**Background**

We equip food and drink warehouses with fleets of driverless vehicles, which our own works builds. Filling lines now deliver pallets faster than two-pallet vehicles can clear them. We need a laser-guided vehicle that carries four pallets and exchanges them with powered conveyor stations. We expect to build 40 a year.

**Goals**

- Carry four 1,200 x 1,000 mm pallets of 1,000 kg each, 4,000 kg in all, with loads up to 1,800 mm high.
- Load and unload on either side at 0.25 m/s or more, and accept a pallet 30 mm off its lane's centre.
- Draw up to a station sideways, as the aisle leaves no room to turn.
- Travel at 1.5 m/s, and reach that speed fully laden within 8 s on a level floor.
- Work 6 hours between charges at an average draw of 2.5 kW, and charge unattended.
- Cost at most €130,000 to build, with at most €25,000 of tooling made for this type.

**Constraints**

- Each station has two parallel lanes, 1,792 mm between centres, with conveying surfaces 620 mm above the floor. Each lane delivers two pallets in line, their 1,200 mm side across the lane.
- At most 2,650 mm wide, 5,600 mm long and 3,200 mm high, with everything fitted.
- Navigation reflectors hang on walls and columns, and must be seen over the loads.
- Dry indoor floors, level but up to 20 mm out of plane under the vehicle. The slab takes 3,000 kg under any one wheel of a standing vehicle.
- People walk in the same aisles: ISO 3691-4 applies. An emergency stop from full speed, fully laden, must end within 1.5 m. A stop button must be in reach at every corner.
- No pallet may leave the vehicle by accident, even if the vehicle's own transfer drive pushes it outward.
- Two fitters must be able to change the battery without a crane, raising the vehicle by 150 mm at most.

# The design

**What the loads come to**

I budget 4,500 kg empty. My tally of pieces runs nearer 4,900 kg, so I size with that: 8,900 kg laden.

With the pallets at rest, the worst wheel load comes with two on one side only. The empty mass, if evenly spread, gives a rear wheel 1,225 kg. The pallets add 546 kg, and their offset of 647 mm over a 1,500 mm track shifts another 863 kg. That makes about 2,630 kg, so I choose wheels rated for 3,000 kg. As both run out to a station, their centre moves outward. At 922 mm the wheel would reach 3,000 kg, if the station carried nothing yet.

**Two lanes across, wheels at the ends**

The stations fix two transverse lanes. Telescopic forks could fetch the pallets, but they need lift and reach that a roller deck at the same height doesn't.

The wheels can't stand under the rollers. An upright drive unit reaches 782 mm with its brake and encoder, and the rollers' undersides are at 570 mm. A motor lying beside the wheel would be lower, but it would sweep a wide circle as it steers. So the wheels stand under two end housings, on a 4,200 mm wheelbase. The front housing is deep and takes most of the control gear; the rear one is thin.

The frame is two side beams of 100 x 300 x 10 mm box section in S355. Payload and own weight bend them by about 45 kNm together. At 487 cm³ each, that is 46 MPa.

**Going sideways on four steered wheels**

Castors would swing round at each change of direction, just where the vehicle must dock accurately. I steer all four wheels by ±110°, which covers 90° with margin.

Two wheels are driven, front left and rear right. On the diagonal, their pull straddles the centre both forwards and sideways. Each gives 290 Nm after losses on a radius of 171.5 mm, so together 3.4 kN. Rolling at 1.5% takes 1.3 kN. The spinning rotors act like 0.7 t more, so the rest gives 0.22 m/s², or 1.5 m/s in 7.0 s. Driving all four would buy two more costly units for nothing that a level floor needs.

Turning a standing wheel scrubs the tyre. At a friction of 0.6, 25.8 kN and a mean arm of 34 mm, that is about 530 Nm. A 2.39 Nm servo through a 60:1 planetary gearbox and a 20:100 gear pair gives 717 Nm, or 650 after losses, at 60°/s.

**Keeping four wheels on an uneven floor**

A rigid frame would lift a wheel, and springs would let the deck sink at the station. Instead, the front pair hangs from a welded rocker on two 40 mm trunnions. It rocks ±1.5°, which is 39 mm between its wheels.

The front axle's 42 kN puts 21 kN on each trunnion, 14 mm from its shoulder: 47 MPa. The rocker bends with 15.7 kNm at its pivot bores, where its section modulus is 313 cm³: 50 MPa. Spherical bearings take up the pull of the welds, so the pivots need no line boring.

**Accuracy without milling the frame**

Gear mesh and slewing bearing need milled faces, but a frame 5 m long would need a very large mill. I put the accuracy into four loose plates of 530 x 440 x 20 mm. Each has the bearing's register and the gearbox's pilot cut in one set-up, 240 mm apart. It is then levelled on four shims, bolted and dowelled.

The front plates press up against their lugs. The rear ones lie on top of their carriers, so their M16 screws carry the wheel in tension: 6.5 kN each, and an estimated 11 kN with tilting, or 70 MPa on 157 mm².

**Moving the pallets**

Each lane has 33 rollers of 50 mm diameter. A pallet rests on about 14, so each carries some 70 kg. The middle roller runs free, and the 16 on each side form a zone with its own gearmotor, so each pallet moves alone. At 115 rpm the rollers run at 0.30 m/s. The rated 42 Nm pulls 1.7 kN, against about 0.5 kN of rolling resistance at 5%.

Short 08B chains pass the drive from roller to roller. A pitch of 69.85 mm is 5.5 chain pitches, so with 13 teeth a loop has 24 links. A whole number of pitches would make the count odd and need a cranked link.

The guides are 1,250 mm apart and flare at the ends, which takes a pallet 40 mm aside. In an emergency stop with one pallet aboard, the brakes give 1.6 m/s², so the pallet pushes along the rollers with 1.6 kN. The axles are screwed to both rails, which share this.

**Keeping the pallets aboard**

Motor brakes alone don't help when the motor itself drives outward. A 15 mm steel blade across each lane end rises 60 mm over the rollers and sinks about 7 mm under them. It stands 4.4 mm from the end roller, so it also closes that nip.

Rollers slip under a 1,000 kg pallet at about 2.9 kN (friction 0.3). Bronze guide strips on the rails take that push, and the actuator only lifts. But if both zones of a lane drive the same way, the inner pallet shoves the outer one, and the two push with about 5.9 kN. With the pallets 25 mm aside, one end of the blade takes 3.15 kN of that.

Pushed at its top edge, 105 mm above its 57 mm high ears, the blade levers 9.0 kN onto the outer strip, and 10 kN onto that strip's upper dowel. That is 200 MPa on 50 mm², at which a soft steel pin could yield, so these dowels are hardened. The strip bears on its dowel with 126 MPa, and the inner strip bends between its pins at 85 MPa, which phosphor bronze stands. The blade's ears reach about 210 MPa in bending and twisting together, and its middle 175 MPa if the push spreads over the pallet's whole front, against a yield point of 355 MPa.

The blade weighs 24 kg and the levers are equal, so lifting needs about 0.25 kN of the actuator's 1.7 kN.

**Energy, charging and cables**

Six hours at 2.5 kW is 15 kWh. A 48 V, 375 Ah lithium iron phosphate battery holds 18 kWh. It lies flat under the front lane, which keeps the mass low and the cabinet free. Floor contacts would be cheaper, but they wear and collect dirt, so an induction receiver under the rear lane does the charging.

Each traction motor's cables drop from a clamp above its steering axis in loose turns, which wind and unwind as the wheel steers. The cables between the two ends run in trunks under the rollers.

**Seeing over the loads and stopping for people**

A loaded pallet tops out at 2,420 mm. The navigation scanner stands on the front mast and looks out above 2,790 mm. Four safety scanners watch both ends and both sides, and each corner has a stop button.

Each traction motor's 40 Nm spring brake gives 893 Nm at the wheel, so the two hold back 10.4 kN. With the rotors' 0.7 t, that is 1.08 m/s² laden, and 1.04 m from full speed.

**Made forty at a time**

Frame plates, rails and housings are laser-cut, folded and welded, which needs no dedicated dies. Hubs and trunnions are turned; ring gears and pinions are hobbed from 42CrMo4.

The large end covers are vacuum-formed in 4 mm ABS, with 4° of draft. Injection moulds of that size would use up the tooling budget. Both ends wear the same three shapes, and only the drilled holes differ.

Drive units, slewing bearings, servos, scanners, battery and all controls but the lamp boards are bought.

**Building and servicing it**

The frame is welded and painted first. Wheel units and rocker are built on benches and bolted in, then the trays come up from below. The lanes, also built on benches, are set on top. Control racks, housings, masts, skirt panels and covers follow.

To change the battery, the vehicle is jacked up 40 mm. The tray's underside is then at 194 mm, where a pallet truck with 1,800 mm forks can take its weight. With the screws out, the vehicle goes up to 100 mm and the truck down to 85 mm. The battery then tops out at 236 mm, under beams at 260 mm. The side scanner's guard hangs at 220 mm, so scanner and guard come off first. The new battery must come on a second tray, as two fitters can't lift its 235 kg across.

**Check against the brief**

- **Payload:** frame, rocker, trunnions and wheel screws reach 70 MPa at most, against yield points of 275 and more. Fatigue of welds and trunnion shoulders is still to be worked out; the whole vehicle is to be load-tested.
- **Wheel load:** about 2,630 kg with the pallets at rest, against 3,000. Not shown while two run out: the station's share must be worked out from its first roller's place and height. The real centre of mass must be weighed.
- **Stations:** met, with 1,792 mm between lanes and roller tops at 620 mm, from either side.
- **Transfer:** met, at 0.30 m/s against 0.25, and 40 mm of offset against 30.
- **Sideways docking:** met, by ±110° of steering.
- **Speed and start:** 1.5 m/s in 7.0 s against 8; rolling resistance to be tested.
- **Size:** met, at 2,400 mm wide, 2,845 mm high and 5,142 mm long, against 2,650, 3,200 and 5,600. The hung pendant stands 46 mm proud of the front skirt.
- **Reflectors over the loads:** met, from 2,790 mm over tops at 2,420.
- **Uneven floor:** met, 39 mm against 20.
- **Running time:** met with a new battery, at 7.2 hours from full. Aged to 80% of its capacity, it gives only 5.8 hours, so it must be changed sooner, at 84%, which still gives 6.0. This drains it fully; with over a sixth kept in reserve, which its maker must state, even a new one falls short, and a larger one is needed.
- **Unattended charging:** provided; the coil gap is to be tested.
- **Emergency stop:** 1.04 m plus reaction time, for which the limit leaves 0.46 m, or 0.31 s. The delays from scanner to brake must be added up, and the stop is to be tested.
- **Stop buttons:** met, one at each corner.
- **ISO 3691-4:** to be assessed and tested.
- **Pallet retention:** to be tested, with the rollers driving two full pallets in line against the raised blade.
- **Battery change:** 100 mm of lift, to be tried.
- **Cost and tooling:** not costed. Quotes for bought units and forming moulds must be set against €130,000 and €25,000. Two driven wheels instead of four, loose milled seats, folded sheet and shared formed covers serve them.

One weak spot stays open: the mass runs about 400 kg over my budget, so frame and housings must be lightened before release. I accept two others. Traction suits level floors only: a 5% ramp needs 5.7 kN, which is beyond the rated pull and within the 7.0 kN peak. And the trunnions lie inside the cabinet, so drawing them is an overhaul job.

design.py (build123d, millimetres) builds the pieces and their assembly, and ends with product, the parts list, where each made piece names the folder of its shop programs. Its other words: bodies: what moves as one, the first standing still; joins: how the copies of a body hold; joints: a tree, each at 0 in the pose drawn; stops: copies that meet at the end of a range; loops: pins that close a linkage; couples: gears, screws, belts and cables; rolls: how it runs on the floor; cables: drawn only; order: each copy with the way it comes from, and how far; show: about six seconds of the product at work; along: threaded on before the wire is fixed; carries: the load of its use; yearly: how many are made in a year; spec: the ratings, loads, sizes and flows of such a product; drives: what moves each axis; tools: tool points with their payload. Part 1 of 6:

FILE: design.py
"""Four-pallet laser-guided conveyor vehicle: x across, y along (cabinet at -y), z up from the floor."""

import functools
import math

from build123d import *


# ---------------------------------------------------------------- frame and skirts
WIDTH, LENGTH = 2400, 5090
SIDE, NOSE = WIDTH / 2, LENGTH / 2
DECK, PLATE = 480, 20  # top of the skirts, and the frame's plate
UNDER = DECK - PLATE
SKIRT_LOW, SKIRT_T, SKIRT_SEAM = 120, 8, 740
SKIRT_CUT, SKIRT_ANGLE, SKIRT_TIGHT, SKIRT_SWEEP = 165, 60, 130, 700  # corner: cut back, its angle, two radii
FRONT_SKIRT_END, REAR_SKIRT_END = 1480, 2030
SKIRT_SLOT_X, SKIRT_SLOT_Z, SKIRT_SCREW_Z = 370, 283, (200, 385)
SKIRT_WINDOW, SKIRT_WINDOW_AT = (460, 200), (-1800, 270)  # in the right flank
BEAM_W, BEAM_H, BEAM_WALL, BEAM_R, BEAM_L = 100, 300, 10, 20, 4760  # box section of the frame
BEAM_IN = 985
BEAM_OUT, BEAM_LOW, BEAM_MID = BEAM_IN + BEAM_W, UNDER - BEAM_H, UNDER - BEAM_H / 2
RIB_X = 305
SILL_T, SILL_L, SILL_LOW, SILL_HOLE = 4, 1750, 335, (1146, 745)
SILL_TOP, SILLS_MIDDLE = UNDER - BEAM_R, (REAR_SKIRT_END - FRONT_SKIRT_END) / 2
SILL_HOLE_Y = SILLS_MIDDLE - SILL_L / 2 - SILL_HOLE[1]
GUARD_Y, GUARD_T, GUARD_LOW = 2520, 12, 35
NARROW_GUARD_W, NARROW_GUARD_X, WIDE_GUARD_W, WIDE_GUARD_X = 95, (-740, -635), 160, 720
TAIL_GUARD_W, TAIL_GUARD_LOW, TAIL_SCREW_X, TAIL_SCREW_Z = 280, 90, 155, (140, 235)  # its lower edge stays over the scan plane
JACK_PAD, JACK_Y = (60, 100, 12), (-1400, 2000)  # under the side beams
TOW_HOLE, TOW_AT = 40, (100, 210)  # in each rib, so far behind the skirt and so high, for towing and lashing
CENTRE_W, CENTRE_T = 340, 12  # floor between the lanes
CENTRE_TOP = UNDER + CENTRE_T

# ---------------------------------------------------------------- wheel units
TRACK, FRONT_AXLE, REAR_AXLE = 1500, 1930, 2270
WHEEL_R, WHEEL_W, TYRE_T = 171.5, 140, 25
WHEEL_BORE, WHEEL_WEB, WHEEL_BOLT_R, WHEEL_BOLTS = 110, (6, 22), 70, 6
HUB_FLANGE_D, HUB_FLANGE = 165, (22, 36)
STEER_RANGE, MODULE, GEAR_TEETH, PINION_TEETH, BACKLASH = 110, 4, 100, 20, 0.2
PINION_X = MODULE * (GEAR_TEETH + PINION_TEETH) / 2
GEAR_Z, GEAR_BORE, GEAR_SPIGOT = (392, 422), 236, 6
PINION_Z, PINION_HUB_D, PINION_HUB_TOP, PINION_BORE, PINION_KEY = (390, 424), 56, 445, 25, (8, 7, 4)
SLEW_BORE, SLEW_RACE, SLEW_D, SLEW_H, SLEW_STEP = 250, 312, 390, 35, 5
INNER_BOLT_R, OUTER_BOLT_R, SLEW_BOLTS = 140, 180, 8
SLEW_TOP = GEAR_Z[1] + SLEW_H
SLEW_SEAT, REGISTER_PLAY, BORED_PLAY = SLEW_TOP + SLEW_STEP, 0.1, 0.05
TURNTABLE_D, TURNTABLE_T, TURNTABLE_SPIGOT = 330, 21, 4
DOG_D, DOG_H, DOG_FLOOR, DOG_OPEN_R, DOG_STOP_R, DOG_SECTOR = 36, 22, 10, 160, 152, 117.5
INDEX_R, INDEX_T, INDEX_SCREWS = 150, 6, [(-190, -15), (-190, 15)]
MEASURE_TEETH, MEASURE_Z, MEASURE_HUB_TOP, MEASURE_SHAFT = -7, (397, 417), 428, 15  # the measuring pinion stands so many of the gear's teeth from the driving one
ANGLE_NECK, ANGLE_BOLT, ANGLE_FLANGE_T, ANGLE_H = 30, 33, 6, 55  # its encoder
PLANET_PILOT, PLANET_FLANGE, PLANET_BOLT, PLANET_H, PLANET_RATIO = 95, 120, 48, 160, 60
SERVO_W, SERVO_H, SERVO_BOLT, SERVO_SHAFT = 80, 150, 32, 19
SPUR_RATIO, BEVEL_RATIO, LAYSHAFT_X = 3.6, 6.2, 105
MOTOR_D, MOTOR_H, MOTOR_BOLT_R, MOTOR_SHAFT = 180, 294, 103, 25
MOTOR_Z = GEAR_Z[0] + GEAR_SPIGOT
BRAKE_D, BRAKE_H, BRAKE_BOLT_R, ENCODER_H, ENCODER_BOLT_R, ENCODER_SOCKETS = 150, 55, 66, 35, 36, (-13, 13)
FORK_IN, IDLE_HUB_L, IDLE_BEARING = 80, 120, (40, 90, 23)  # bearing 6308: bore, outside, width
IDLE_AXLE_ROOM = 2.5  # the axle ends so far inside the cheek, so that its screw clamps the fork even where both plates run thin
DRIVE_BEARING = (60, 95, 23)  # tapered roller bearing 32012
ROCKER_L, ROCKER_W, ROCKER_WEB_Y, ROCKER_BAY = 1910, 440, 190, 470
SEAT_OUT, SEAT_IN, SEAT_CORNER = 210, 320, 20  # a wheel seat reaches so far from the steering axis
SEAT_GAP, SEAT_BOLT, SEAT_SHIM, SEAT_DOWEL, SEAT_DOWEL_X = 2, 165, (44, 3), (10, 40), 215
CARRIER_T, CARRIER_BORE, CARRIER_WAY, CARRIER_WEB_H, SEAT_LUG = 25, 400, 50, 100, (105, 55)  # what the seats are bolted to
CARRIER_LOW = UNDER - SEAT_SHIM[1] - CARRIER_T
SEAT_CLAMPS, FORK_CLAMPS = [(-120, -195), (-120, 195)], [(-50, -50), (-50, 50), (50, -50), (50, 50)]  # holes by which they are held on the mill
PIVOT_Z, PIVOT_PILOT, PIVOT_BOLT_R, PIVOT_FLANGE = 560, 70, 54, (136, 16)
PIVOT_D, PIVOT_BALL, PIVOT_SEAT, PIVOT_RINGS = 40, 53, 62, (28, 22)  # ISO 12240-1 GE 40: bore, sphere, outside, widths of the inner and the outer ring
BLOCK_D, BLOCK_L, BLOCK_PLAY = 82, 32, 0.4  # the spigot of a pivot block in the rocker's web
PIVOT_SHIM, PIVOT_PLAY = 3, 0.2  # end play on each side
ROCK, ROCK_STOP_X, ROCK_STOP_W = 1.5, 300, 60

# ---------------------------------------------------------------- roller lanes; +y of a lane is its drive side
LANES_MIDDLE, LANE_GAP = 364, 500
ROLLER_TOP, ROLLER_D, ROLLER_WALL, ROLLER_L, ZONE_ROLLERS = 620, 50, 3, 1232, 16
ROLLER_Z = ROLLER_TOP - ROLLER_D / 2
CHAIN_PITCH, CHAIN_ROLLER, CHAIN_PLATE, CHAIN_INSIDE = 12.7, 8.51, 11.8, 7.75  # ISO 606 08B-1
CHAIN_PIN, CHAIN_WIDTH, CHAIN_CLIP = 4.45, 17, 3.9  # the connecting pin is longer by its clip
ROLLER_PITCH = 5.5 * CHAIN_PITCH
SPROCKET_TEETH, SPROCKET_D, TOOTH_W, TOOTH_SEAT_R, TOOTH_FLARE, SPROCKET_SHOULDER = 13, 58, 7.2, 4.35, 25, 38  # ISO 606: shoulder 38.5 at most
TOOTH_RELIEF, TOOTH_RELIEF_R = 1.3, 23.5  # the teeth's sides taper from this radius
PITCH_R = CHAIN_PITCH / math.sin(math.pi / SPROCKET_TEETH) / 2
TOOTH_ROWS, SPROCKET_HUB_L, END_HUB_L, HUB_SPIGOT, HUB_COLLAR = (29, 54), 58, 24, 12, 6  # from the tube's end
ROLLER_BEARING = (17, 35, 10)  # bearing 6003
AXLE_BAR = ROLLER_BEARING[0]  # bar bought ground to h6: the inner rings stand still, and take a push fit
CIRCLIP, CIRCLIP_GROOVE = (21, 1), (16.2, 1.1)  # DIN 471 for 17: across, thick
WAVE, WAVE_TURNS, WAVE_FREE, WAVE_FITTED = (17.3, 22.5, 0.35), 3, 4.5, 2.5  # crest-to-crest wave washer: bore, outside, strip; its turns and heights
AXLE_LEAD, AXLE_THREAD, AXLE_HOLE = 0.5, (10, 22), 10.5  # thread in each end: size, depth
IDLE_RAIL, DRIVE_RAIL = 646, 690  # inner faces, from the tubes' middle
RAIL_L, RAIL_T, RAIL_TOP, RAIL_FOOT, RAIL_LIP = 2384, 6, 670, 78, 50
RAIL_BOLT_Y, RAIL_BOLT_X, RAIL_SLOT, LIP_BOLT_Y = 64, (-700, -250, 250, 700), 15, 36
GUIDE_Y, GUIDE_T, GUIDE_SCREW_X = 625, 4, (-1000, -600, 100, 600, 1000)
GUIDE_HOLE = 7  # ISO 273 coarse for M6: the end screws stand 2 m apart
GUIDE_LOW, GUIDE_TOP = ROLLER_TOP + 4, RAIL_TOP + GUIDE_T
FLARE_X, FLARE_ANGLE, GUARD_TAB_X, GUARD_TAB_LOW = 1133, 15, (1141, 1163), 597  # the tab shuts the gap beside the end roller
PAN_T, PAN_LOW, NECK_GAP = 2, 554, 3  # pan and guard keep this gap round the sprocket hubs' necks
TRUNK_X, TRUNK_W, TRUNK_Z, TRUNK_H, TRUNK_T, TRUNK_SCREW = 825, 120, 508, 44, 3, (30, 486)
RAIL_WAY, TRUNK_WAY = (106, 40, 8), (90, 320, 20)  # openings for the harness, with their corner radius
BRIDGE_BOLT, LID_SCREW_Y, LID_SCREW_Z = 76, (80, 300), 539
DRIVEN_PAIRS = (-3, 5)  # each gearmotor's chain wraps this roller and the next
GEARMOTOR_X = [(k + 0.5) * ROLLER_PITCH for k in DRIVEN_PAIRS]
GEARMOTOR_Z, GEARBOX, GEARBOX_BOLT, GEARMOTOR_SHAFT, SMALL_KEY = 815, (150, 130, 170), 52, 20, (6, 6, 3.5)
MOTOR_PLATE_W, MOTOR_PLATE_BOLT, HOOD_W, HOOD_T, HOOD_SCREW = 250, 108, 190, 2, (45, 30)
STOP_X, STOP_Z, STOP_SHAFT, STOP_FLATS, STOP_SWING = 1078, 530, 25, 19, 25  # fingers and lever swing so far to each side
FINGER_Y, FINGER_T, FINGER_L, FINGER_NOSE, FINGER_PLAY = 570, 12, 80, 24, 0.3
BLADE_X, BLADE_T, BLADE_Z, BLADE_EAR, BLADE_PLAY = 1147, 15, (518, 680), 575, 0.5  # inner face, heights when raised, and play a side for plate as rolled
BLADE_GUIDE, BLADE_GUIDE_TOPS, GUIDE_DOWEL = (24, 110, 10), (552, 580), (8, 16)  # tops of the inner and the outer strip
BLADE_GUIDE_BOLTS, BLADE_GUIDE_DOWELS = [(0, -31), (0, -50)], [(0, -12), (0, -69)]  # from a strip's top
DIAMOND_D, DIAMOND_LAND, DIAMOND_WAIST = 7.9, 2.5, 6  # the head of a strip's lower pin
APRON_T, APRON_Z, APRON_GAP, APRON_EAR_Z = 3, (420, 612), 4, (478, 600)  # the fascia under each end roller; ISO 13857 allows its gaps
STOP_BEARING, STOP_BEARING_BOLT, STOP_COLLAR = (84, 46, 10), 30, (36, 12)
LEVER_L, LEVER_IN, LEVER_T = 80, 27, 20  # it stands so far off the rail's inner face
ACTUATOR_X, ACTUATOR_Z, STROKE, PIN_D, ROD_EYE = 733, 600, 67, 12, (26, 16)
CELL_X, CELL_Z, CELL_POST, CELL_FOOT_BOLT, CELL_BOLT = 1160, 730, (60, 164, 6, 14), 17, 27  # post: wide, high, thick, set back
CELL_BODY, CELL_SLOT, CELL_SLOT_Z = (30, 70, 22), (30, 48), 796
ZONE_SENSORS, ZONE_SENSOR_Z, ZONE_SENSOR_L = (1.5, 14.5), 643, 52  # in roller pitches from the lane's middle
ARM_X, ARM_Z, ARM_TIP, ARM_TUBE, ARM_WALL, ARM_R, ARM_FOOT, ARM_BOLT = 715, 1140, 1090, 40, 4, 6, (120, 10), 45

# ---------------------------------------------------------------- cabinet and rear housing, each drawn with its covers toward -y
HOUSING_X, HOUSING_TOP, HOUSING_FACE, SHEET = 1050, 1500, 2430, 3
CABINET_BACK, CABINET_EAVE, CABINET_RIDGE, CABINET_WALL_TOP = 1630, 1390, 2080, 1350
REAR_BACK, REAR_WALL_TOP = 2130, 1460
FOOT_BOLT_X, CABINET_FEET, REAR_FEET = 1014, (-2370, -2030, -1700), (-2370, -2190)
DOOR_FOOT_Y, FOOT_TOE = -2394, 18  # the door frame's screws; a folded foot reaches so far past its screws
WINDOW_X, WINDOW, WINDOW_DROP, WINDOW_BOLT = 610, (190, 100), 70, (108, 40)
DUCT, DUCT_T, DUCT_Z = (115, 45), 2, (620, 1260)
CABINET_DUCT_DROP = 60
HATCH, HATCH_Z, HATCH_LAP, HATCH_SCREW_X = (1400, 560, 2), 840, 30, (-685, -230, 230, 685)
CLAMP, CLAMP_Z, CLAMP_WAYS, CLAMP_SCREWS, ANCHOR_T = (116, 28, 30), 1310, ((0, 20), (22, 7), (36, 7), (50, 7)), (-24, 64), 8  # ways: place and size
SERVICE_LOOPS = ((80, 180), (47, 0), (55, 0), (63, 30))  # of the motor's cable, the encoder's two and the brake's: radius, and the angle at which it starts
WALL_CELL, WALL_HOOK, ROOF_HOOK_X = (1012, 1180), (690, 1200), (-520, -440, 440, 520)
HOOK_D, HOOK_STEM, HOOK_R, HOOK_TIP, HOOK_FOOT = 10, 55, 18, 20, (36, 4)
BRACKET, BRACKET_RISE, BRACKET_T, BRACKET_BOLT = (150, 75, 200), 70, 4, 48
VENT_Y, FAN_Z, FAN_BOLT, ISOLATOR_Z, ISOLATOR_BOLT, VENT_Z = -1830, 1260, 66, 1050, 38, (600, 830)
FAN_WAY, DECK_FAN_X, DECK_FAN_Y, OUTLET, OUTLET_Z = 116, 170, 117, (120, 70), 1413  # deck fans so far before the rack; rear outlet behind the brace bracket
WALL_BUSH = (640, 840)
SIDE_DOOR, SIDE_DOOR_AT, SIDE_DOOR_SCREW, DOOR_FAN_Z, BEZEL = (460, 770, 2), (-1890, 885), 325, 660, (200, 2)  # in the cabinet's right wall
COVER_DEPTH, COVER_WALL, COVER_SEAM, COVER_GAP, COVER_CREASE = 105, 4, 375, 10, 1350
COVER_FLAT, COVER_SWEEP, COVER_LEAN, BROW, BROW_STEP = 705, 30, 35, 680, 10  # the brow stands back between the corners
RECESS_DEPTH, RECESS_RIM, RECESS_FLOOR = 8, 12, 5
UPPER_RECESS = [(662, 1295), (645, 900), (400, 850)]  # right halves of the two shallow fields
LATCH_BAND = [(400, 815), (650, 850), (645, 710), (400, 668)]
LATCH_X, LATCH_Z, COVER_SCREW_X = (-465, -285, 285, 465), 760, (-190, 0, 190)
COVER_RIB_X, COVER_RIB_T, COVER_RIB_LOW = (358, 392), 8, 510  # in the centre cover and in a side cover
COVER_RIB_HEAD = [(-93, 1372), (-62.5, 1470), (-40, 1488)]  # under the brow
HANGER_Z, HANGER_SLOT, HANGER_LIFT = (600, 1390), (11, 40), 14  # the ribs' hooks: a cover is lifted so far to come off
STRIP_X, STRIP_W, STRIP_T, STRIP_Z, STRIP_DEPTH, STRIP_SCREW_Z = 985, 100, 4, (600, 1320), 62, (780, 1163)
STOP_BUTTON_Z, RESET_Z, INDICATOR_Z, LIGHT_Z, LAMP_BOLT = 1105, 1030, 890, (675, 1248), 52
PANEL, PANEL_T = [(420, 1275), (635, 1275), (622, 965), (425, 892)], 2
PANEL_SCREWS, PANEL_SOCKET, PENDANT_AT = [(615, 1255), (445, 1255), (605, 985)], (455, 935), (528, 1130)
PEG_D, PEG_L, PEG_HOLE, PEG_FUNNEL, PEGS = 6, 10, 10, 18, [(-35, 25), (35, 25)]  # the pendant hangs on them
BUTTONS = [(x, z) for x in (468, 528, 588) for z in (1095, 1175)] + [(528, 1025)]
BUTTON_HOLE = 22.5  # IEC 60947-5-1
POST_D, SEAM_POST_Z = 22, (960, 1200)  # cover posts

# ---------------------------------------------------------------- masts
MAST_X, MAST_Y, MAST_D, MAST_WALL, MAST_TOP = 265, -2350, 60, 3, 2400
MAST_FOOT, MAST_BOLT, MAST_T, EYE_X, ROOF_BAR_T = 120, 45, 8, 760, 12
CROSSBAR_H, CROSSBAR_T, TOP_BAR_W, COLLAR_Z = 120, 6, 80, 2230
TOWER_X, TOWER_POLE, TOWER_LENS, STEM_L = 415, 140, 48, 20
BEACON_X, BEACON_Z, BRACE_D, BRACE_HEAD_Y = 400, 1825, 40, 65
NAV_Y, NAV_POST_Z, NAV_CLAMP_Z, NAV_BOLT = -2465, (2050, 2615), (2295, 2365), 62
RADIO_X, RADIO_Z, RADIO_BOLT, AERIAL_X = 300, 2335, (112, 40), (-68, 0, 68)
CLEAT, CLEAT_X, CLEAT_Z, CLEAT_BOLT = (26, 80, 20), 205, 2335, 28

# ---------------------------------------------------------------- scanners and electrics
SCANNER_LOW, SCANNER_T, SCANNER_W, SCANNER_HANGER_W, SCANNER_HANGER_Y = 30, 8, 150, 120, 2420
SCANNER_LUG, SCANNER_LUG_T, SCANNER_BOLT = (62, 150), 10, (45, 220)
SIDE_SCANNER_Y = -1150
REAR_SCANNER_X = 530  # to clear the steered wheel
TRAY_W, TRAY_L, TRAY_T, TRAY_SIDE, TRAY_BOLT_X = 1100, 1476, 6, 75, (-420, -140, 140, 420)
TRAY_FLOOR, TRAY_LOW = BEAM_LOW, BEAM_LOW - TRAY_T
BATTERY_POLES, BATTERY_DATA, BATTERY_POLE_Z = (-190, -20, 35, 90), (0, 60), 105  # plus, minus, charging plus and minus; vehicle and charger
FUSE_BOX, FUSE_OUTLET, FUSE_BOLT = (146, 56, 50), -90, 85  # it covers the plus pole
BATTERY, BATTERY_BOLTS = (940, 1240, 145), [(x, y) for x in (-495, 495) for y in (-500, 500)]
BATTERY_HOLE = 10  # ISO 273 coarse for M8, under washers: the screws stand 1.4 m apart
COIL_LEADS = (-16, 16)
RECEIVER_BOLTS = [(x, y) for x in (-230, 230) for y in (-230, 230)]
CHARGER_Y, JUNCTION_X = 430, 0
FRONT_RACK_Y, REAR_RACK_Y, FRONT_RACK_W, REAR_RACK_W, RACK_TOP, RACK_LIP, RACK_T = 2240, 2149, 1800, 820, 1380, 45, 4
FRONT_RACK_FEET, REAR_RACK_FEET, RACK_FOOT_Y = (-800, -180, 180, 800), (-360, -120, 120, 360), -30
FRONT_RACK_TIES, REAR_RACK_TIES, RACK_TIE_Z, RACK_BAR, RACK_BAR_WALL, RACK_BAR_R = (-850, -330, 330, 850), (-330, 330), 1350, 40, 4, 6
BOARD, BOARD_HOLES, BOARD_AT, SPACER_D, SPACER_L = (120, 80, 1.6), [(x, y) for x in (-55, 55) for y in (-35, 35)], (290, 860), 4.2, 12
BOARD_OUTPUTS, BOARD_INPUTS = (-36, -18, 0, 18, 36), (-30, 15)  # terminals on the top and the bottom edge
# Control gear: wide, high, deep, and where its sockets stand on the top and the bottom face
GEAR = {
    "Traction inverter": (200, 180, 90, (-20, 30, 65), (-60, 0, 45, 80)),
    "Motor drive": (70, 160, 90, (0,), (-22, 0, 22)),
    "Power distributor": (260, 70, 70, (-100, -40, 10, 40, 70, 100), (-100, -50, 0, 50, 100)),
    "Signal module": (296, 80, 70, tuple(range(-126, 127, 28)), tuple(range(-126, 127, 28))),
    "Control fuse": (70, 110, 70, (0,), (0, 24)),
    "Contactor": (80, 110, 90, (0,), (0, 28)),
    "Converter": (130, 120, 90, (-20, 20), (0,)),
    "Fuse block": (140, 70, 70, (0,), (-56, -28, 0, 28, 56)),
    "Vehicle controller": (260, 160, 80, (-90, -30, 30, 90), (-90, -30, 30, 90)),
    "Safety controller": (260, 110, 100, (-90, -60, -30, 0, 30, 90), (-90, -30, 30, 90)),
    "Motion monitor": (120, 80, 90, (-36, 0, 36), (0,)),
    "Safety relay": (70, 110, 100, (-18, 18), (0,)),
    "Charger": (360, 200, 110, (), (-130, -80, 0, 80, 130)),
    "Junction box": (370, 120, 60, tuple(range(-165, 166, 30)), tuple(range(-165, 166, 30))),
}
SOCKET_Y, SOCKET_L = -50, 14
END_GEAR = [("Traction inverter", -270, 1190), *[("Motor drive", x, 1190) for x in (-30, 80, 190, 300)], ("Power distributor", -230, 800), ("Signal module", 60, 680),
            ("Motion monitor", 80, 900)]
CABINET_GEAR = [("Control fuse", -760, 1240), ("Contactor", -760, 1020), ("Contactor", -760, 820), ("Converter", -560, 960), ("Fuse block", -560, 790),
                ("Vehicle controller", 680, 1190), ("Safety controller", 680, 800), ("Safety relay", 440, 800)]

CABLE_HOLE, CABLE_WAY = 14, 44  # each takes a cable bush
CLINCH = {4: (5.4, 7.9, 2), 6: (8.7, 11, 4)}  # self-clinching nuts: hole, body, height
WELD_PLAY = 0.4  # of a hole in which a rod or tube is welded
DOWEL_FIT = 0.02  # a dowel's hole is reamed so much under size in one piece, and over in the other
THREAD_PITCH = {3: 0.5, 4: 0.7, 5: 0.8, 6: 1, 8: 1.25, 10: 1.5, 12: 1.75, 16: 2}
CLEAR = {3: 3.4, 4: 4.5, 5: 5.5, 6: 6.6, 8: 9, 10: 11, 12: 13.5, 16: 17.5}
S235, S355, C45, DC01 = "mild steel S235", "structural steel S355", "steel C45", "steel DC01"
ALLOY = "alloy steel 42CrMo4"  # bought quenched and tempered
GREY, PALE, DARK, YELLOW, ZINC = "#939dab paint", "#c3c6cc paint", "#4d545e paint", "#f9bb06 plastic", "zinc steel"
CUT = Mode.SUBTRACT

# ================================================================ features
pieces = {}


def made(name, material, finish):
    """Lists a piece that the shop makes."""
    pieces[name] = {"folder": name.lower().replace(" ", "_"), "material": material, "finish": finish}
    return functools.cache


def bought(name, sold_as, finish=None, grams=None, threads=None, material=None, flexible=False):
    """Lists a piece that is bought."""
    facts = {"bought": sold_as, "finish": finish, "grams": grams, "threads": threads, "material": material, "flexible": flexible}
    pieces[name] = {word: fact for word, fact in facts.items() if fact}
    return functools.cache


def thread(d, start, end, male=False, pitch=None):
    return {"male": male, "d": d, "pitch": pitch or THREAD_PITCH[d], "from": list(start), "to": list(end)}


def polar(r, angle):
    return r * math.cos(math.radians(angle)), r * math.sin(math.radians(angle))


def circle_of(r, count, start=0):
    return [polar(r, start + 360 * k / count) for k in range(count)]


def square_of(u, v=None, at=(0, 0)):
    return [(at[0] + a * u, at[1] + b * (u if v is None else v)) for a in (-1, 1) for b in (-1, 1)]


def about(size, middle=0):
    return middle - size / 2, middle + size / 2


def mirrored(half):
    """A whole outline from its right half."""
    return half + [(-p[0], *p[1:]) for p in reversed(half)]


def across(axis, at):
    """The sketch plane square to an axis; its coordinates are the other two, in the order x, y, z."""
    return {"x": Plane.YZ.offset(at), "y": Plane.XZ.offset(-at), "z": Plane.XY.offset(at)}[axis]


def push(sketch, axis, span, mode):
    extrude(sketch, amount=span[1] - span[0], dir=[float(axis == a) for a in "xyz"], mode=mode)


def outline(plane, corners):
    """A sketch through corners (u, v) or (u, v, radius)."""
    with BuildSketch(plane) as sketch:
        Polygon(*[c[:2] for c in corners], align=None)
        for corner in corners:
            if len(corner) > 2 and corner[2]:
                fillet(sketch.vertices().sort_by_distance((*corner[:2], 0))[0], corner[2])
    return sketch.sketch


def prism(axis, corners, span, mode=Mode.ADD):
    push(outline(across(axis, span[0]), corners), axis, span, mode)


def pads(axis, size, points, span, r=0, mode=Mode.ADD):
    """Rectangles with round corners, extruded."""
    with BuildSketch(across(axis, span[0])) as sketch:
        with Locations(*points):
            RectangleRounded(*size, r) if r else Rectangle(*size)
    push(sketch.sketch, axis, span, mode)


def block(x, y, z, mode=Mode.ADD):
    pads("z", (abs(x[1] - x[0]), abs(y[1] - y[0])), [(sum(x) / 2, sum(y) / 2)], z, mode=mode)


def rounds(axis, d, points, span, mode=Mode.ADD):
    with BuildSketch(across(axis, span[0])) as sketch:
        with Locations(*points):
            Circle(d / 2)
    push(sketch.sketch, axis, span, mode)


def holes(axis, d, points, span):
    rounds(axis, d, points, span, CUT)


def turned(profile, mode=Mode.ADD):
    """Revolves corners (r, z) about z."""
    revolve(outline(Plane.XZ, profile), Axis.Z, mode=mode)


def sleeve(bore, outside, span, lead=0.0):
    """The profile of a plain ring, with a lead-in on all four edges."""
    (a, b), (low, high) = (bore / 2, outside / 2), span
    if not lead:
        return [(a, low), (b, low), (b, high), (a, high)]
    return [(a + lead, low), (b - lead, low), (b, low + lead), (b, high - lead), (b - lead, high), (a + lead, high), (a, high - lead), (a, low + lead)]


def tapped_end(d, top, depth):
    """The profile of a blind tapped hole in the upper end of a turned piece, down to the drill's point."""
    core = round(d - THREAD_PITCH[d], 1) / 2
    floor = top - depth - 4 * THREAD_PITCH[d]
    return [(d / 2, top), (d / 2, top - depth), (core, top - depth), (core, floor), (0, floor - core * math.tan(math.radians(31)))]


def folded(axis, line, t, span, r=None):
    """Sheet of thickness t bent along its middle line; a third number at a corner is that bend's inner radius."""
    points = [Vector(*p[:2]) for p in line]
    ways = [(b - a).normalized() for a, b in zip(points, points[1:])]
    sides = []
    for side in (1, -1):
        corners = []
        for k, point in enumerate(points):
            before, after = ways[max(k - 1, 0)], ways[min(k, len(ways) - 1)]
            shift = Vector(-before.Y - after.Y, before.X + after.X) * (side * t / 2 / (1 + before.dot(after)))
            inner, bend = line[k][2] if len(line[k]) > 2 else r or t, before.cross(after).Z
            corners.append(((point + shift).X, (point + shift).Y, 0 if abs(bend) < 1e-9 else inner + t * (bend * side < 0)))
        sides.append(corners)
    prism(axis, sides[0] + sides[1][::-1], span)


def box_section(axis, size, wall, r, span):
    pads(axis, size, [(0, 0)], span, r)
    pads(axis, (size[0] - 2 * wall, size[1] - 2 * wall), [(0, 0)], span, r - wall, CUT)


def two_flats(d, span, mode):
    with BuildSketch(Plane.XY.offset(span[0])) as section:
        Circle(d / 2 - 0.5)
        Rectangle(d - 4, d, mode=Mode.INTERSECT)
    push(section.sketch, "z", span, mode)


def keyway_top(bore, key):
    return bore / 2 + key[1] - key[2] + 0.3


def keyway(bore, key, span):
    """DIN 6885 keyway of a hub, toward +x."""
    block((0, keyway_top(bore, key)), about(key[0]), span, CUT)


def key_seat(d, key, length, middle):
    """DIN 6885 seat in a shaft along z, toward +x."""
    with BuildSketch(Plane.YZ.offset(d / 2 - key[2])) as seat:
        with Locations((0, middle)):
            SlotOverall(length, key[0], rotation=90)
    extrude(seat.sketch, amount=key[1], mode=CUT)


def spur_teeth(teeth, span):
    """Cuts the gaps of 20 degree involute teeth as a hob leaves them; a tooth stands on +x."""
    pitch_r, angle, tip_r = MODULE * teeth / 2, math.radians(20), 0.2 * MODULE
    base_r, sink = pitch_r * math.cos(angle), 1.25 * MODULE - tip_r
    half_gap = math.pi * MODULE / 4 + BACKLASH / 2
    centre = half_gap - sink * math.tan(angle) - tip_r / math.cos(angle)

    def root(slope):
        reach = sink / math.tan(slope)
        point = Vector(pitch_r - sink - tip_r * math.sin(slope), reach + tip_r * math.cos(slope))
        return point.rotate(Axis.Z, math.degrees((centre - reach) / pitch_r))

    def flank(r):
        pressure = math.acos(base_r / r)
        return Vector(*polar(r, math.degrees(half_gap / pitch_r + math.tan(pressure) - pressure - math.tan(angle) + angle)))

    foot = [root(s) for s in (math.pi / 2, math.radians(40), angle)]
    top_r = pitch_r + MODULE + 0.5
    face = [foot[2], flank((foot[2].length + top_r) / 2), flank(top_r)]
    with BuildSketch(Plane.XY.offset(span[0])) as gaps:
        with BuildSketch(mode=Mode.PRIVATE) as gap:
            with BuildLine():
                for side in (1, -1):
                    ThreePointArc(*[(p.X, side * p.Y) for p in foot])
                    ThreePointArc(*[(p.X, side * p.Y) for p in face])
                for p in (foot[0], face[2]):
                    Line((p.X, -p.Y), p)
            make_face()
        with PolarLocations(0, teeth, 180 / teeth):
            add(gap.sketch)
    push(gaps.sketch, "z", span, CUT)


def sprocket_teeth(span):
    """Cuts the roller seats and flanks of an ISO 606 08B sprocket; a seat lies on +x."""
    seat, flank = polar(TOOTH_SEAT_R, 90 + TOOTH_FLARE), polar(7, TOOTH_FLARE)
    with BuildSketch(Plane.XY.offset(span[0])) as gaps:
        with BuildSketch(mode=Mode.PRIVATE) as gap:
            with BuildLine():
                ThreePointArc(seat, (-TOOTH_SEAT_R, 0), (seat[0], -seat[1]))
                Polyline(seat, (seat[0] + flank[0], seat[1] + flank[1]), (seat[0] + flank[0], -seat[1] - flank[1]), (seat[0], -seat[1]))
            make_face()
        with PolarLocations(PITCH_R, SPROCKET_TEETH):
            add(gap.sketch)
    push(gaps.sketch, "z", span, CUT)


# ================================================================ frame; the pieces of both ends are drawn with the nose toward -y
ROCK_STOP_TOP = PIVOT_Z - (PIVOT_Z - UNDER) / math.cos(math.radians(ROCK)) - (ROCK_STOP_X + ROCK_STOP_W / 2) * math.tan(math.radians(ROCK))
PIVOT_BOLTS = circle_of(PIVOT_BOLT_R, 4, 45)
LANE_SPAN = IDLE_RAIL + DRIVE_RAIL
SCANNER_WAY_Y, SCANNER_WAY_Z = 45 - SCANNER_HANGER_Y, UNDER - 110
SEAT_WAY = (TRACK / 2 - REAR_SCANNER_X, -REAR_AXLE - SCANNER_WAY_Y)  # for the rear scanner's cable
SEAT_BOLTS, SEAT_DOWELS = square_of(SEAT_BOLT), [(SEAT_DOWEL_X, s * SEAT_BOLT) for s in (-1, 1)]
MEASURE_ANGLE = MEASURE_TEETH * 360 / GEAR_TEETH
MEASURE_AT = polar(PINION_X, MEASURE_ANGLE)
ANGLE_BOLTS = [(s * ANGLE_BOLT, 0) for s in (-1, 1)]
BRIDGE_SPAN = CABINET_BACK + LANES_MIDDLE - LANE_GAP / 2 - LANE_SPAN  # from the front drive rail to the cabinet
BRIDGE_FEET = [(s * BRIDGE_BOLT, BRIDGE_SPAN - DUCT[1] / 2) for s in (-1, 1)]
DOOR_FEET = [(s * COVER_SEAM, DOOR_FOOT_Y) for s in (-1, 1)]
TRAY_BOLTS = [(x, s * (LANE_SPAN + BEAM_W) / 2) for s in (-1, 1) for x in TRAY_BOLT_X]
FRONT_SKIRT_SCREWS, REAR_SKIRT_SCREWS = ([(s * x, z) for s in (-1, 1) for z in heights] for x, heights in ((RIB_X, SKIRT_SCREW_Z), (TAIL_SCREW_X, TAIL_SCREW_Z)))


def housing_feet(wall_feet):
    return [(s * FOOT_BOLT_X, y) for s in (-1, 1) for y in wall_feet] + DOOR_FEET


def deck_fans(rack_y):
    return [(s * DECK_FAN_X, -rack_y - DECK_FAN_Y) for s in (-1, 1)]


def skirt_corner(inset):
    """The two bends of a skirt's corner, so far inside its outer face, each with its radius there."""
    rise = SKIRT_CUT * math.tan(math.radians(SKIRT_ANGLE))
    return [(SIDE - SKIRT_CUT - inset * math.tan(math.radians(SKIRT_ANGLE / 2)), inset - NOSE, SKIRT_TIGHT - inset),
            (SIDE - inset, rise - NOSE + inset * math.tan(math.radians(45 - SKIRT_ANGLE / 2)), SKIRT_SWEEP - inset)]


def deck_plate(end, feet, rack_y, rack_feet):
    prism("z", mirrored([*skirt_corner(SKIRT_T), (SIDE - SKIRT_T, -end - SKIRT_T, SKIRT_T + 2)]), (UNDER, DECK))
    holes("z", 10, housing_feet(feet), (UNDER, DECK))
    holes("z", 8, [(x, RACK_FOOT_Y - rack_y) for x in rack_feet], (UNDER, DECK))
    pads("z", (FAN_WAY, FAN_WAY), deck_fans(rack_y), (UNDER, DECK), 6, CUT)
    holes("z", 4, [p for fan in deck_fans(rack_y) for p in square_of(FAN_BOLT, at=fan)], (UNDER, DECK))


def seat_outline(play=0.0):
    out, half = SEAT_OUT + play, ROCKER_W / 2 + play
    return [(-out, -half, SEAT_CORNER), (SEAT_IN + play, -half, 0), (SEAT_IN + play, half, 0), (-out, half, SEAT_CORNER)]


@made("Wheel seat", S355, GREY)
def make_wheel_seat():
    """Carries a slewing bearing and its steering gearbox; z is the steering axis, +x inboard, and the step in its opening stops the steering.
    The bearing's register is faced and the gearbox's pilot is bored in one set-up, which fixes the mesh. It is bolted and dowelled, and takes no weld"""
    span = (UNDER, DECK)
    with BuildPart() as seat:
        prism("z", seat_outline(), span)
        with BuildSketch(Plane.XY.offset(UNDER)) as opening:
            Circle(DOG_OPEN_R)
            Polygon((0, 0), polar(400, DOG_SECTOR - 180), (400, 0), polar(400, 180 - DOG_SECTOR), align=None, mode=CUT)
            Circle(DOG_STOP_R)
        push(opening.sketch, "z", span, CUT)
        with Locations(*[(*p, DECK) for p in circle_of(OUTER_BOLT_R, SLEW_BOLTS, 180 / SLEW_BOLTS)]):
            CounterSinkHole(CLEAR[12] / 2, 13.5, PLATE, 90)
        holes("z", SLEW_D + REGISTER_PLAY, [(0, 0)], (UNDER, SLEW_SEAT))
        holes("z", PLANET_PILOT + BORED_PLAY, [(PINION_X, 0)], span)
        holes("z", 8, square_of(PLANET_BOLT, at=(PINION_X, 0)), span)
        holes("z", 5, INDEX_SCREWS, span)
        holes("z", CLEAR[6], SEAT_CLAMPS, span)
        holes("z", CABLE_WAY, [SEAT_WAY], span)
        holes("z", 16, SEAT_BOLTS, span)
        holes("z", SEAT_DOWEL[0] - DOWEL_FIT, SEAT_DOWELS, span)
        holes("z", ANGLE_NECK + 0.4, [MEASURE_AT], span)
        holes("z", 5, [(MEASURE_AT[0] + u, MEASURE_AT[1]) for u, _ in ANGLE_BOLTS], span)
    return seat.part


@made("Seat shim", S235, ZINC)
def make_seat_shim():
    """Chosen up to 2 thicker or thinner, four of them level a wheel seat, so that its screws don't twist it"""
    with BuildPart() as shim:
        turned(sleeve(CLEAR[16], SEAT_SHIM[0], (0, SEAT_SHIM[1])))
    return shim.part


@made("Seat carrier", S355, GREY)
def make_seat_carrier():
    """Under a rear wheel seat, welded to side beam, cross beam, rib and skirt. Each of its four screws takes 11 kN at most"""
    span, out, inboard, nose = about(CARRIER_T), TRACK / 2 - BEAM_IN, TRACK / 2 - RIB_X - PLATE / 2, REAR_AXLE + SKIRT_T - NOSE
    with BuildPart() as carrier:
        prism("z", [(out, nose, 40), (inboard, nose), (inboard, ROCKER_W / 2), (out, ROCKER_W / 2, 20)], span)
        holes("z", CARRIER_BORE, [(0, 0)], span)
        pads("z", (160, 104), [(PINION_X - 28, 0)], span, 40, CUT)  # the pinion passes
        holes("z", CARRIER_WAY, [(SEAT_WAY[0], s * SEAT_WAY[1]) for s in (-1, 1)], span)  # scanner's cable, encoder's neck
        holes("z", CLEAR[16], SEAT_BOLTS, span)
        holes("z", SEAT_DOWEL[0] + DOWEL_FIT, SEAT_DOWELS, span)
    return carrier.part


@made("Carrier web", S355, GREY)
def make_carrier_web():
    """Stiffens the carrier's edge from the rib to the skirt's corner"""
    with BuildPart() as web:
        block((RIB_X + PLATE / 2, TRACK / 2 + CARRIER_BORE / 2), about(PLATE), about(CARRIER_WEB_H))
    return web.part


@made("Side beam", S355, DARK)
def make_side_beam():
    with BuildPart() as beam:
        box_section("y", (BEAM_W, BEAM_H), BEAM_WALL, BEAM_R, about(BEAM_L))
        holes("x", 8, [(SIDE_SCANNER_Y + s * SCANNER_BOLT[0], 0) for s in (-1, 1)], (0, BEAM_W))
    return beam.part


@made("Cross beam", S355, DARK)
def make_cross_beam():
    with BuildPart() as beam:
        box_section("x", (BEAM_W, BEAM_H), BEAM_WALL, BEAM_R, (-BEAM_IN, BEAM_IN))
        holes("z", 10, [(x, RAIL_BOLT_Y - BEAM_W / 2) for x in RAIL_BOLT_X], (0, BEAM_H))
        holes("z", 10, [(x, 0) for x in TRAY_BOLT_X], (-BEAM_H, 0))
        holes("z", 8.5, [(TRAY_W / 2 + 100, 0)], (-BEAM_H, 0))  # vent
    return beam.part


@made("Jack pad", S355, DARK)
def make_jack_pad():
    with BuildPart() as pad:
        pads("z", JACK_PAD[:2], [(0, 0)], (-JACK_PAD[2], 0), 8)
    return pad.part


@made("Front deck plate", S355, GREY)
def make_front_deck_plate():
    with BuildPart() as plate:
        deck_plate(FRONT_SKIRT_END, CABINET_FEET, FRONT_RACK_Y, FRONT_RACK_FEET)
        holes("z", CABLE_WAY, [(0, SCANNER_WAY_Y)], (UNDER, DECK))
        holes("z", 8, [(s * TRUNK_X + u, BRIDGE_SPAN - CABINET_BACK - v) for s in (-1, 1) for u, v in BRIDGE_FEET], (UNDER, DECK))
        pads("z", (ROCKER_L + 36, ROCKER_BAY), [(0, -FRONT_AXLE)], (UNDER, DECK), 12, CUT)
        pads("z", (2 * PIVOT_FLANGE[0] + 4, ROCKER_BAY + 2 * PLATE + 2), [(0, -FRONT_AXLE)], (UNDER, DECK), 0, CUT)
    return plate.part


@made("Rear deck plate", S355, GREY)
def make_rear_deck_plate():
    with BuildPart() as plate:
        deck_plate(REAR_SKIRT_END, REAR_FEET, REAR_RACK_Y, REAR_RACK_FEET)
        block((-BEAM_IN, BEAM_IN), (-REAR_SKIRT_END - SKIRT_T, 1 - REAR_SKIRT_END), (UNDER, DECK))  # bears on the cross beam
        for s in (-1, 1):
            prism("z", [(s * (TRACK / 2 - u), v - REAR_AXLE, r) for u, v, r in seat_outline(SEAT_GAP)], (UNDER, DECK), CUT)
    return plate.part


@made("Centre plate", S355, DARK)
def make_centre_plate():
    with BuildPart() as plate:
        pads("z", (2 * BEAM_IN, CENTRE_W), [(0, 0)], (UNDER, CENTRE_TOP), 6)
        holes("z", 8, [p for s in (-1, 1) for p in square_of(ARM_BOLT, at=(s * ARM_X, 0))], (UNDER, CENTRE_TOP))
        holes("z", 4, gear_bolts("Junction box", (JUNCTION_X, 0)), (UNDER, CENTRE_TOP))
    return plate.part


@made("Pivot wall", S355, GREY)
def make_pivot_wall():
    with BuildPart() as wall:
        block((-BEAM_IN, BEAM_IN), about(PLATE), (BEAM_LOW, UNDER))
    return wall.part


@made("Pivot ear", S355, GREY)
def make_pivot_ear():
    """Bored loose, and then butt-welded on a pivot wall, 65 from its bore. The rocker's spherical bearings take up the weld's pull"""
    foot = PIVOT_FLANGE[0]
    with BuildPart() as ear:
        prism("y", mirrored([(foot, UNDER), (foot * 0.6, PIVOT_Z + 82, 40)]), about(PLATE))
        holes("y", PIVOT_PILOT + BORED_PLAY, [(0, PIVOT_Z)], about(PLATE))
        holes("y", 12, [(x, PIVOT_Z + z) for x, z in PIVOT_BOLTS], about(PLATE))
    return ear.part


@made("Rocker stop", S355, GREY)
def make_rocker_stop():
    with BuildPart() as stop:
        prism("z", [(-ROCK_STOP_W / 2, 0), (ROCK_STOP_W / 2, 0), (ROCK_STOP_W / 2, 45, 5), (-ROCK_STOP_W / 2, 45, 5)], (-PLATE, 0))
    return stop.part


def nose_rib(root, screws=()):
    nose = SKIRT_T - NOSE
    block(about(PLATE), (nose, -root), (BEAM_LOW, UNDER))
    holes("x", TOW_HOLE, [(nose + TOW_AT[0], TOW_AT[1])], about(PLATE))
    for z in screws:
        revolve(outline(Plane((0, nose, z), (1, 0, 0), (0, 0, 1)), [(0, 0), *[(r, -h) for r, h in tapped_end(10, 0, 20)]]), Axis((0, 0, z), (0, 1, 0)), mode=CUT)


@made("Front rib", S355, GREY)
def make_front_rib():
    with BuildPart() as rib:
        nose_rib(FRONT_AXLE + ROCKER_BAY / 2 + PLATE, SKIRT_SCREW_Z)
    return rib.part


@made("Rear rib", S355, GREY)
def make_rear_rib():
    with BuildPart() as rib:
        nose_rib(LANES_MIDDLE + LANE_GAP / 2 + LANE_SPAN + BEAM_W)
    return rib.part


def skirt(end):
    half = SKIRT_T / 2
    bends = [(x, y, r - half) for x, y, r in skirt_corner(half)]
    folded("z", [(SKIRT_SEAM + 2, half - NOSE), *bends, (SIDE - half, -end - half, SKIRT_T + 2), (BEAM_OUT + 2, -end - half)], SKIRT_T, about(DECK - SKIRT_LOW))


@made("Front skirt corner", S235, GREY)
def make_front_skirt_corner():
    with BuildPart() as corner:
        skirt(FRONT_SKIRT_END)
    return corner.part


@made("Window skirt corner", S235, GREY)
def make_window_skirt_corner():
    with BuildPart() as corner:
        skirt(FRONT_SKIRT_END)
        pads("x", SKIRT_WINDOW, [(SKIRT_WINDOW_AT[0], SKIRT_WINDOW_AT[1] - (DECK + SKIRT_LOW) / 2)], (SIDE - SKIRT_T, SIDE), 12, CUT)
    return corner.part


@made("Rear skirt corner", S235, GREY)
def make_rear_skirt_corner():
    with BuildPart() as corner:
        skirt(REAR_SKIRT_END)
    return corner.part


def skirt_panel(screws):
    pads("y", (2 * SKIRT_SEAM - 4, DECK - SKIRT_LOW), [(0, (DECK + SKIRT_LOW) / 2)], (0, SKIRT_T), 4)
    pads("y", (100, 30), [(s * SKIRT_SLOT_X, SKIRT_SLOT_Z) for s in (-1, 1)], (0, SKIRT_T), 6, CUT)  # hand holds
    holes("y", CLEAR[10], screws, (0, SKIRT_T))


@made("Skirt panel", S235, GREY)
def make_skirt_panel():
    with BuildPart() as panel:
        skirt_panel(FRONT_SKIRT_SCREWS)
    return panel.part


@made("Rear skirt panel", S235, GREY)
def make_rear_skirt_panel():
    with BuildPart() as panel:
        skirt_panel(REAR_SKIRT_SCREWS)
    return panel.part


def sill():
    top, edge = SILL_TOP - SILL_T / 2, RAIL_L / 2 - SILL_T / 2
    folded("y", [(BEAM_OUT, top), (edge, top), (edge, SILL_LOW)], SILL_T, about(SILL_L - 2))


@made("Side sill", S235, DARK)
def make_side_sill():
    with BuildPart() as part:
        sill()
        holes("z", CABLE_HOLE, [(SILL_HOLE[0], s * SILL_HOLE[1]) for s in (-1, 1)], (SILL_TOP - SILL_T, SILL_TOP))
    return part.part


@made("Rear side sill", S235, DARK)
def make_rear_side_sill():
    with BuildPart() as part:
        sill()
    return part.part


def hanging_plate(width, low, top=UNDER):
    prism("y", mirrored([(width / 2, low, 8), (width / 2, top)]), (0, GUARD_T))


@made("Narrow wheel guard", S355, GREY)
def make_narrow_wheel_guard():
    with BuildPart() as guard:
        hanging_plate(NARROW_GUARD_W, GUARD_LOW)
    return guard.part


@made("Wide wheel guard", S355, GREY)
def make_wide_wheel_guard():
    with BuildPart() as guard:
        hanging_plate(WIDE_GUARD_W, GUARD_LOW)
    return guard.part


@made("Tail guard", S355, GREY)
def make_tail_guard():
    """Behind the rear skirt panel it is wider, and takes that panel's screws."""
    with BuildPart() as guard:
        hanging_plate(TAIL_GUARD_W, TAIL_GUARD_LOW)
        hanging_plate(2 * TAIL_SCREW_X + 40, SKIRT_LOW)
        holes("y", 10, REAR_SKIRT_SCREWS, (0, GUARD_T))
    return guard.part


def scanner_hanger(top):
    hanging_plate(SCANNER_HANGER_W, SCANNER_BOLT[1] - 30, top)
    holes("y", 8, [(s * SCANNER_BOLT[0], SCANNER_BOLT[1]) for s in (-1, 1)], (0, GUARD_T))
    holes("y", CABLE_WAY, [(0, SCANNER_WAY_Z)], (0, GUARD_T))


@made("Scanner hanger", S355, GREY)
def make_scanner_hanger():
    with BuildPart() as hanger:
        scanner_hanger(UNDER)
    return hanger.part


@made("Rear scanner hanger", S355, GREY)
def make_rear_scanner_hanger():
    with BuildPart() as hanger:
        scanner_hanger(CARRIER_LOW)
    return hanger.part

@made("Tray", S235, DARK)
def make_tray():
    """It is screwed under two cross beams. With the vehicle jacked up 100, a pallet truck takes its weight and draws it out sideways"""
    floor, side, span = TRAY_LOW + TRAY_T / 2, (TRAY_W - TRAY_T) / 2, (TRAY_LOW, TRAY_FLOOR)
    with BuildPart() as tray:
        folded("y", [(-side, TRAY_FLOOR + TRAY_SIDE), (-side, floor), (side, floor), (side, TRAY_FLOOR + TRAY_SIDE)], TRAY_T, about(LANE_SPAN - 20), 8)
        pads("z", (TRAY_W - 60, TRAY_L), [(0, 0)], span, 10)
        holes("z", CLEAR[10], TRAY_BOLTS, span)
        holes("z", 8, BATTERY_BOLTS, span)
        holes("z", CLEAR[8], RECEIVER_BOLTS, span)
        holes("z", 4, gear_bolts("Charger", (0, CHARGER_Y)), span)
        holes("z", 70, [(0, 0)], span)
    return tray.part


# ================================================================ rocker
ROCKER_PLATE_END, BLOCK_FLOOR = TRACK / 2 - SEAT_IN - SEAT_GAP, BLOCK_L - PIVOT_RINGS[1]
BALL_AT, BLOCK_SEAT_R = BLOCK_L - PIVOT_RINGS[1] / 2, PIVOT_SEAT / 2 - 0.008  # from the web's inner face; M7
PIVOT_BLOCK_PROFILE = [(PIVOT_BALL / 2 + 1.5, -PIVOT_FLANGE[1]), (PIVOT_FLANGE[0] / 2 - 1, -PIVOT_FLANGE[1]), (PIVOT_FLANGE[0] / 2, 1 - PIVOT_FLANGE[1]), (PIVOT_FLANGE[0] / 2, 0), (BLOCK_D / 2, 0),
                       (BLOCK_D / 2, BLOCK_L - 1), (BLOCK_D / 2 - 1, BLOCK_L), (BLOCK_SEAT_R + 1, BLOCK_L), (BLOCK_SEAT_R, BLOCK_L - 1), (BLOCK_SEAT_R, BLOCK_FLOOR), (PIVOT_BALL / 2 + 1.5, BLOCK_FLOOR)]
TRUNNION_SEAT = PLATE + PIVOT_SHIM  # from the wall's inner face to the flange
TRUNNION_SHOULDER = TRUNNION_SEAT + ROCKER_BAY / 2 - ROCKER_WEB_Y - BALL_AT - PIVOT_RINGS[0] / 2 - PIVOT_PLAY  # the inner ring stops against it
TRUNNION_L = TRUNNION_SHOULDER + PIVOT_RINGS[0] + 4
TRUNNION_PROFILE = [(0, -PIVOT_FLANGE[1]), (PIVOT_FLANGE[0] / 2 - 1, -PIVOT_FLANGE[1]), (PIVOT_FLANGE[0] / 2, 1 - PIVOT_FLANGE[1]), (PIVOT_FLANGE[0] / 2, 0), (PIVOT_PILOT / 2, 0),
                    (PIVOT_PILOT / 2, TRUNNION_SHOULDER - 1), (PIVOT_PILOT / 2 - 1, TRUNNION_SHOULDER), (PIVOT_D / 2 - 0.01, TRUNNION_SHOULDER), (PIVOT_D / 2 - 0.01, TRUNNION_L - 2),
                    (PIVOT_D / 2 - 1, TRUNNION_L), (0, TRUNNION_L)]
SPHERICAL = "spherical plain bearing GE 40 UK-2RS 40 x 62 x 28, maintenance-free, tilts 7 degrees"


@made("Rocker plate", S355, GREY)
def make_rocker_plate():
    with BuildPart() as plate:
        pads("z", (2 * ROCKER_PLATE_END, ROCKER_W), [(0, 0)], (UNDER, DECK))
    return plate.part


@made("Rocker web", S355, GREY)
def make_rocker_web():
    """Its arms stand clear of the wheel seats, which bear on the lugs alone."""
    arm = DECK + SEAT_SHIM[1]
    with BuildPart() as web:
        prism("y", mirrored([(ROCKER_PLATE_END, DECK), (ROCKER_PLATE_END + 1, arm), (ROCKER_L / 2, arm), (ROCKER_L / 2, DECK + 70, 10), (ROCKER_PLATE_END, PIVOT_Z + 100, 300)]), about(PLATE))
        holes("y", BLOCK_D + BLOCK_PLAY, [(0, PIVOT_Z)], about(PLATE))
        holes("y", 12, [(x, PIVOT_Z + z) for x, z in PIVOT_BOLTS], about(PLATE))
    return web.part


@made("Seat lug", S355, GREY)
def make_seat_lug():
    """Welded to a web by its +y edge; its screw is at the origin."""
    span, dowel = about(CARRIER_T), SEAT_DOWEL_X - SEAT_BOLT
    with BuildPart() as lug:
        pads("z", SEAT_LUG, [(dowel / 2, ROCKER_WEB_Y - SEAT_BOLT - SEAT_LUG[1] / 2)], span)
        holes("z", CLEAR[16], [(0, 0)], span)
        holes("z", SEAT_DOWEL[0] + DOWEL_FIT, [(dowel, 0)], span)
    return lug.part


@made("Pivot block", C45, "blackened steel")
def make_pivot_block():
    """Its spigot rests in the web's hole, which the vehicle's weight always presses it against."""
    with BuildPart() as part:
        turned(PIVOT_BLOCK_PROFILE)
        holes("z", CLEAR[12], PIVOT_BOLTS, (-PIVOT_FLANGE[1], 0))
    return part.part


@bought("Pivot bearing inner ring", SPHERICAL, "steel", 160)
def make_pivot_bearing_inner_ring():
    with BuildPart() as ring:
        turned(sleeve(PIVOT_D, PIVOT_SEAT, about(PIVOT_RINGS[0])))
        Sphere(PIVOT_BALL / 2, mode=Mode.INTERSECT)
    return ring.part


@bought("Pivot bearing outer ring", SPHERICAL, "steel", 160)
def make_pivot_bearing_outer_ring():
    with BuildPart() as ring:
        turned(sleeve(PIVOT_D, PIVOT_SEAT, about(PIVOT_RINGS[1])))
        Sphere(PIVOT_BALL / 2 + 0.03, mode=CUT)
    return ring.part


@made("Trunnion", C45, "blackened steel")
def make_trunnion():
    with BuildPart() as trunnion:
        turned(TRUNNION_PROFILE)
        holes("z", CLEAR[12], PIVOT_BOLTS, (-PIVOT_FLANGE[1], 0))
    return trunnion.part


@made("Pivot shim", S235, ZINC)
def make_pivot_shim():
    """Chosen up to 3 thicker or thinner, it sets the rocker's end play in the welded bay."""
    with BuildPart() as shim:
        turned(sleeve(PIVOT_PILOT + 1, PIVOT_FLANGE[0], (0, PIVOT_SHIM)))
        holes("z", CLEAR[12], PIVOT_BOLTS, (0, PIVOT_SHIM))
    return shim.part


# ================================================================ steering; z is the steering axis, +x inboard
INNER_BOLTS, OUTER_BOLTS = circle_of(INNER_BOLT_R, SLEW_BOLTS), circle_of(OUTER_BOLT_R, SLEW_BOLTS, 180 / SLEW_BOLTS)
GEAR_R, PINION_R = MODULE * (GEAR_TEETH + 2) / 2, MODULE * (PINION_TEETH + 2) / 2
SPIGOT_TOP = GEAR_Z[1] + GEAR_SPIGOT
RING_GEAR_PROFILE = [(GEAR_BORE / 2 + 1, GEAR_Z[0]), (GEAR_R, GEAR_Z[0]), (GEAR_R, GEAR_Z[1]), (SLEW_BORE / 2 - 0.05, GEAR_Z[1]), (SLEW_BORE / 2 - 0.05, SPIGOT_TOP - 1), (SLEW_BORE / 2 - 1, SPIGOT_TOP),
                     (GEAR_BORE / 2, SPIGOT_TOP), (GEAR_BORE / 2, GEAR_Z[0] + 1)]
PINION_PROFILE = [(PINION_BORE / 2, PINION_Z[0]), (PINION_R, PINION_Z[0]), (PINION_R, PINION_Z[1]), (PINION_HUB_D / 2, PINION_Z[1]), (PINION_HUB_D / 2, PINION_HUB_TOP - 1), (PINION_HUB_D / 2 - 1, PINION_HUB_TOP),
                  (PINION_BORE / 2 + 1, PINION_HUB_TOP), (PINION_BORE / 2, PINION_HUB_TOP - 1)]
DOG_PROFILE = [(CLEAR[12] / 2, 0), (DOG_D / 2 - 4, 0), (DOG_D / 2 - 4, SLEW_STEP + 1), (DOG_D / 2, SLEW_STEP + 1), (DOG_D / 2, DOG_H - 1), (DOG_D / 2 - 1, DOG_H), (10, DOG_H), (10, DOG_FLOOR), (CLEAR[12] / 2, DOG_FLOOR)]
PINION_KEY_L, PINION_KEY_Z, WASHER_T = 45, (PINION_Z[0] + PINION_HUB_TOP) / 2, 6
SLEWING = "four-point slewing bearing 250 x 390 x 40, sealed and greased"
PLANETARY = "two-stage planetary gearbox 60:1, frame 120, 200 Nm"
SERVO = "servo motor 48 V 750 W 2.39 Nm 3000 rpm with brake and multi-turn absolute encoder"
PLANET_TOP, RACE_Z = DECK + PLANET_H, (GEAR_Z[1] + SLEW_SEAT) / 2


def race(gap):
    r = SLEW_RACE / 2 + gap
    return [(r, RACE_Z - 7 - gap), (r + 7, RACE_Z), (r, RACE_Z + 7 + gap)]


@bought("Slewing inner ring", SLEWING, "steel", 7600)
def make_slewing_inner_ring():
    with BuildPart() as ring:
        turned([(SLEW_BORE / 2, GEAR_Z[1]), (SLEW_RACE / 2, GEAR_Z[1]), *race(0), (SLEW_RACE / 2, SLEW_TOP), (SLEW_BORE / 2, SLEW_TOP)])
        holes("z", CLEAR[12], INNER_BOLTS, (GEAR_Z[1], SLEW_TOP))
    return ring.part


@bought("Slewing outer ring", SLEWING, "steel", 10800, [thread(12, (*p, SLEW_SEAT), (*p, SLEW_SEAT - SLEW_H)) for p in OUTER_BOLTS])
def make_slewing_outer_ring():
    low = GEAR_Z[1] + SLEW_STEP
    with BuildPart() as ring:
        turned([(SLEW_RACE / 2 + 0.1, low), *race(0.1), (SLEW_RACE / 2 + 0.1, SLEW_SEAT), (SLEW_D / 2 - 0.5, SLEW_SEAT), (SLEW_D / 2, SLEW_SEAT - 0.5), (SLEW_D / 2, low)])
        holes("z", 12, OUTER_BOLTS, (low, SLEW_SEAT))
    return ring.part


@made("Ring gear", ALLOY, "blackened steel")
def make_ring_gear():
    with BuildPart() as gear:
        turned(RING_GEAR_PROFILE)
        holes("z", CLEAR[12], INNER_BOLTS, GEAR_Z)
        spur_teeth(GEAR_TEETH, GEAR_Z)
    return gear.part


@made("Pinion", ALLOY, "blackened steel")
def make_pinion():
    with BuildPart() as pinion:
        turned(PINION_PROFILE)
        keyway(PINION_BORE, PINION_KEY, (PINION_Z[0], PINION_HUB_TOP))
        spur_teeth(PINION_TEETH, PINION_Z)
    return pinion.part


@made("Shaft washer", S235, ZINC)
def make_shaft_washer():
    with BuildPart() as washer:
        turned(sleeve(CLEAR[8], 42, (-WASHER_T, 0)))
    return washer.part
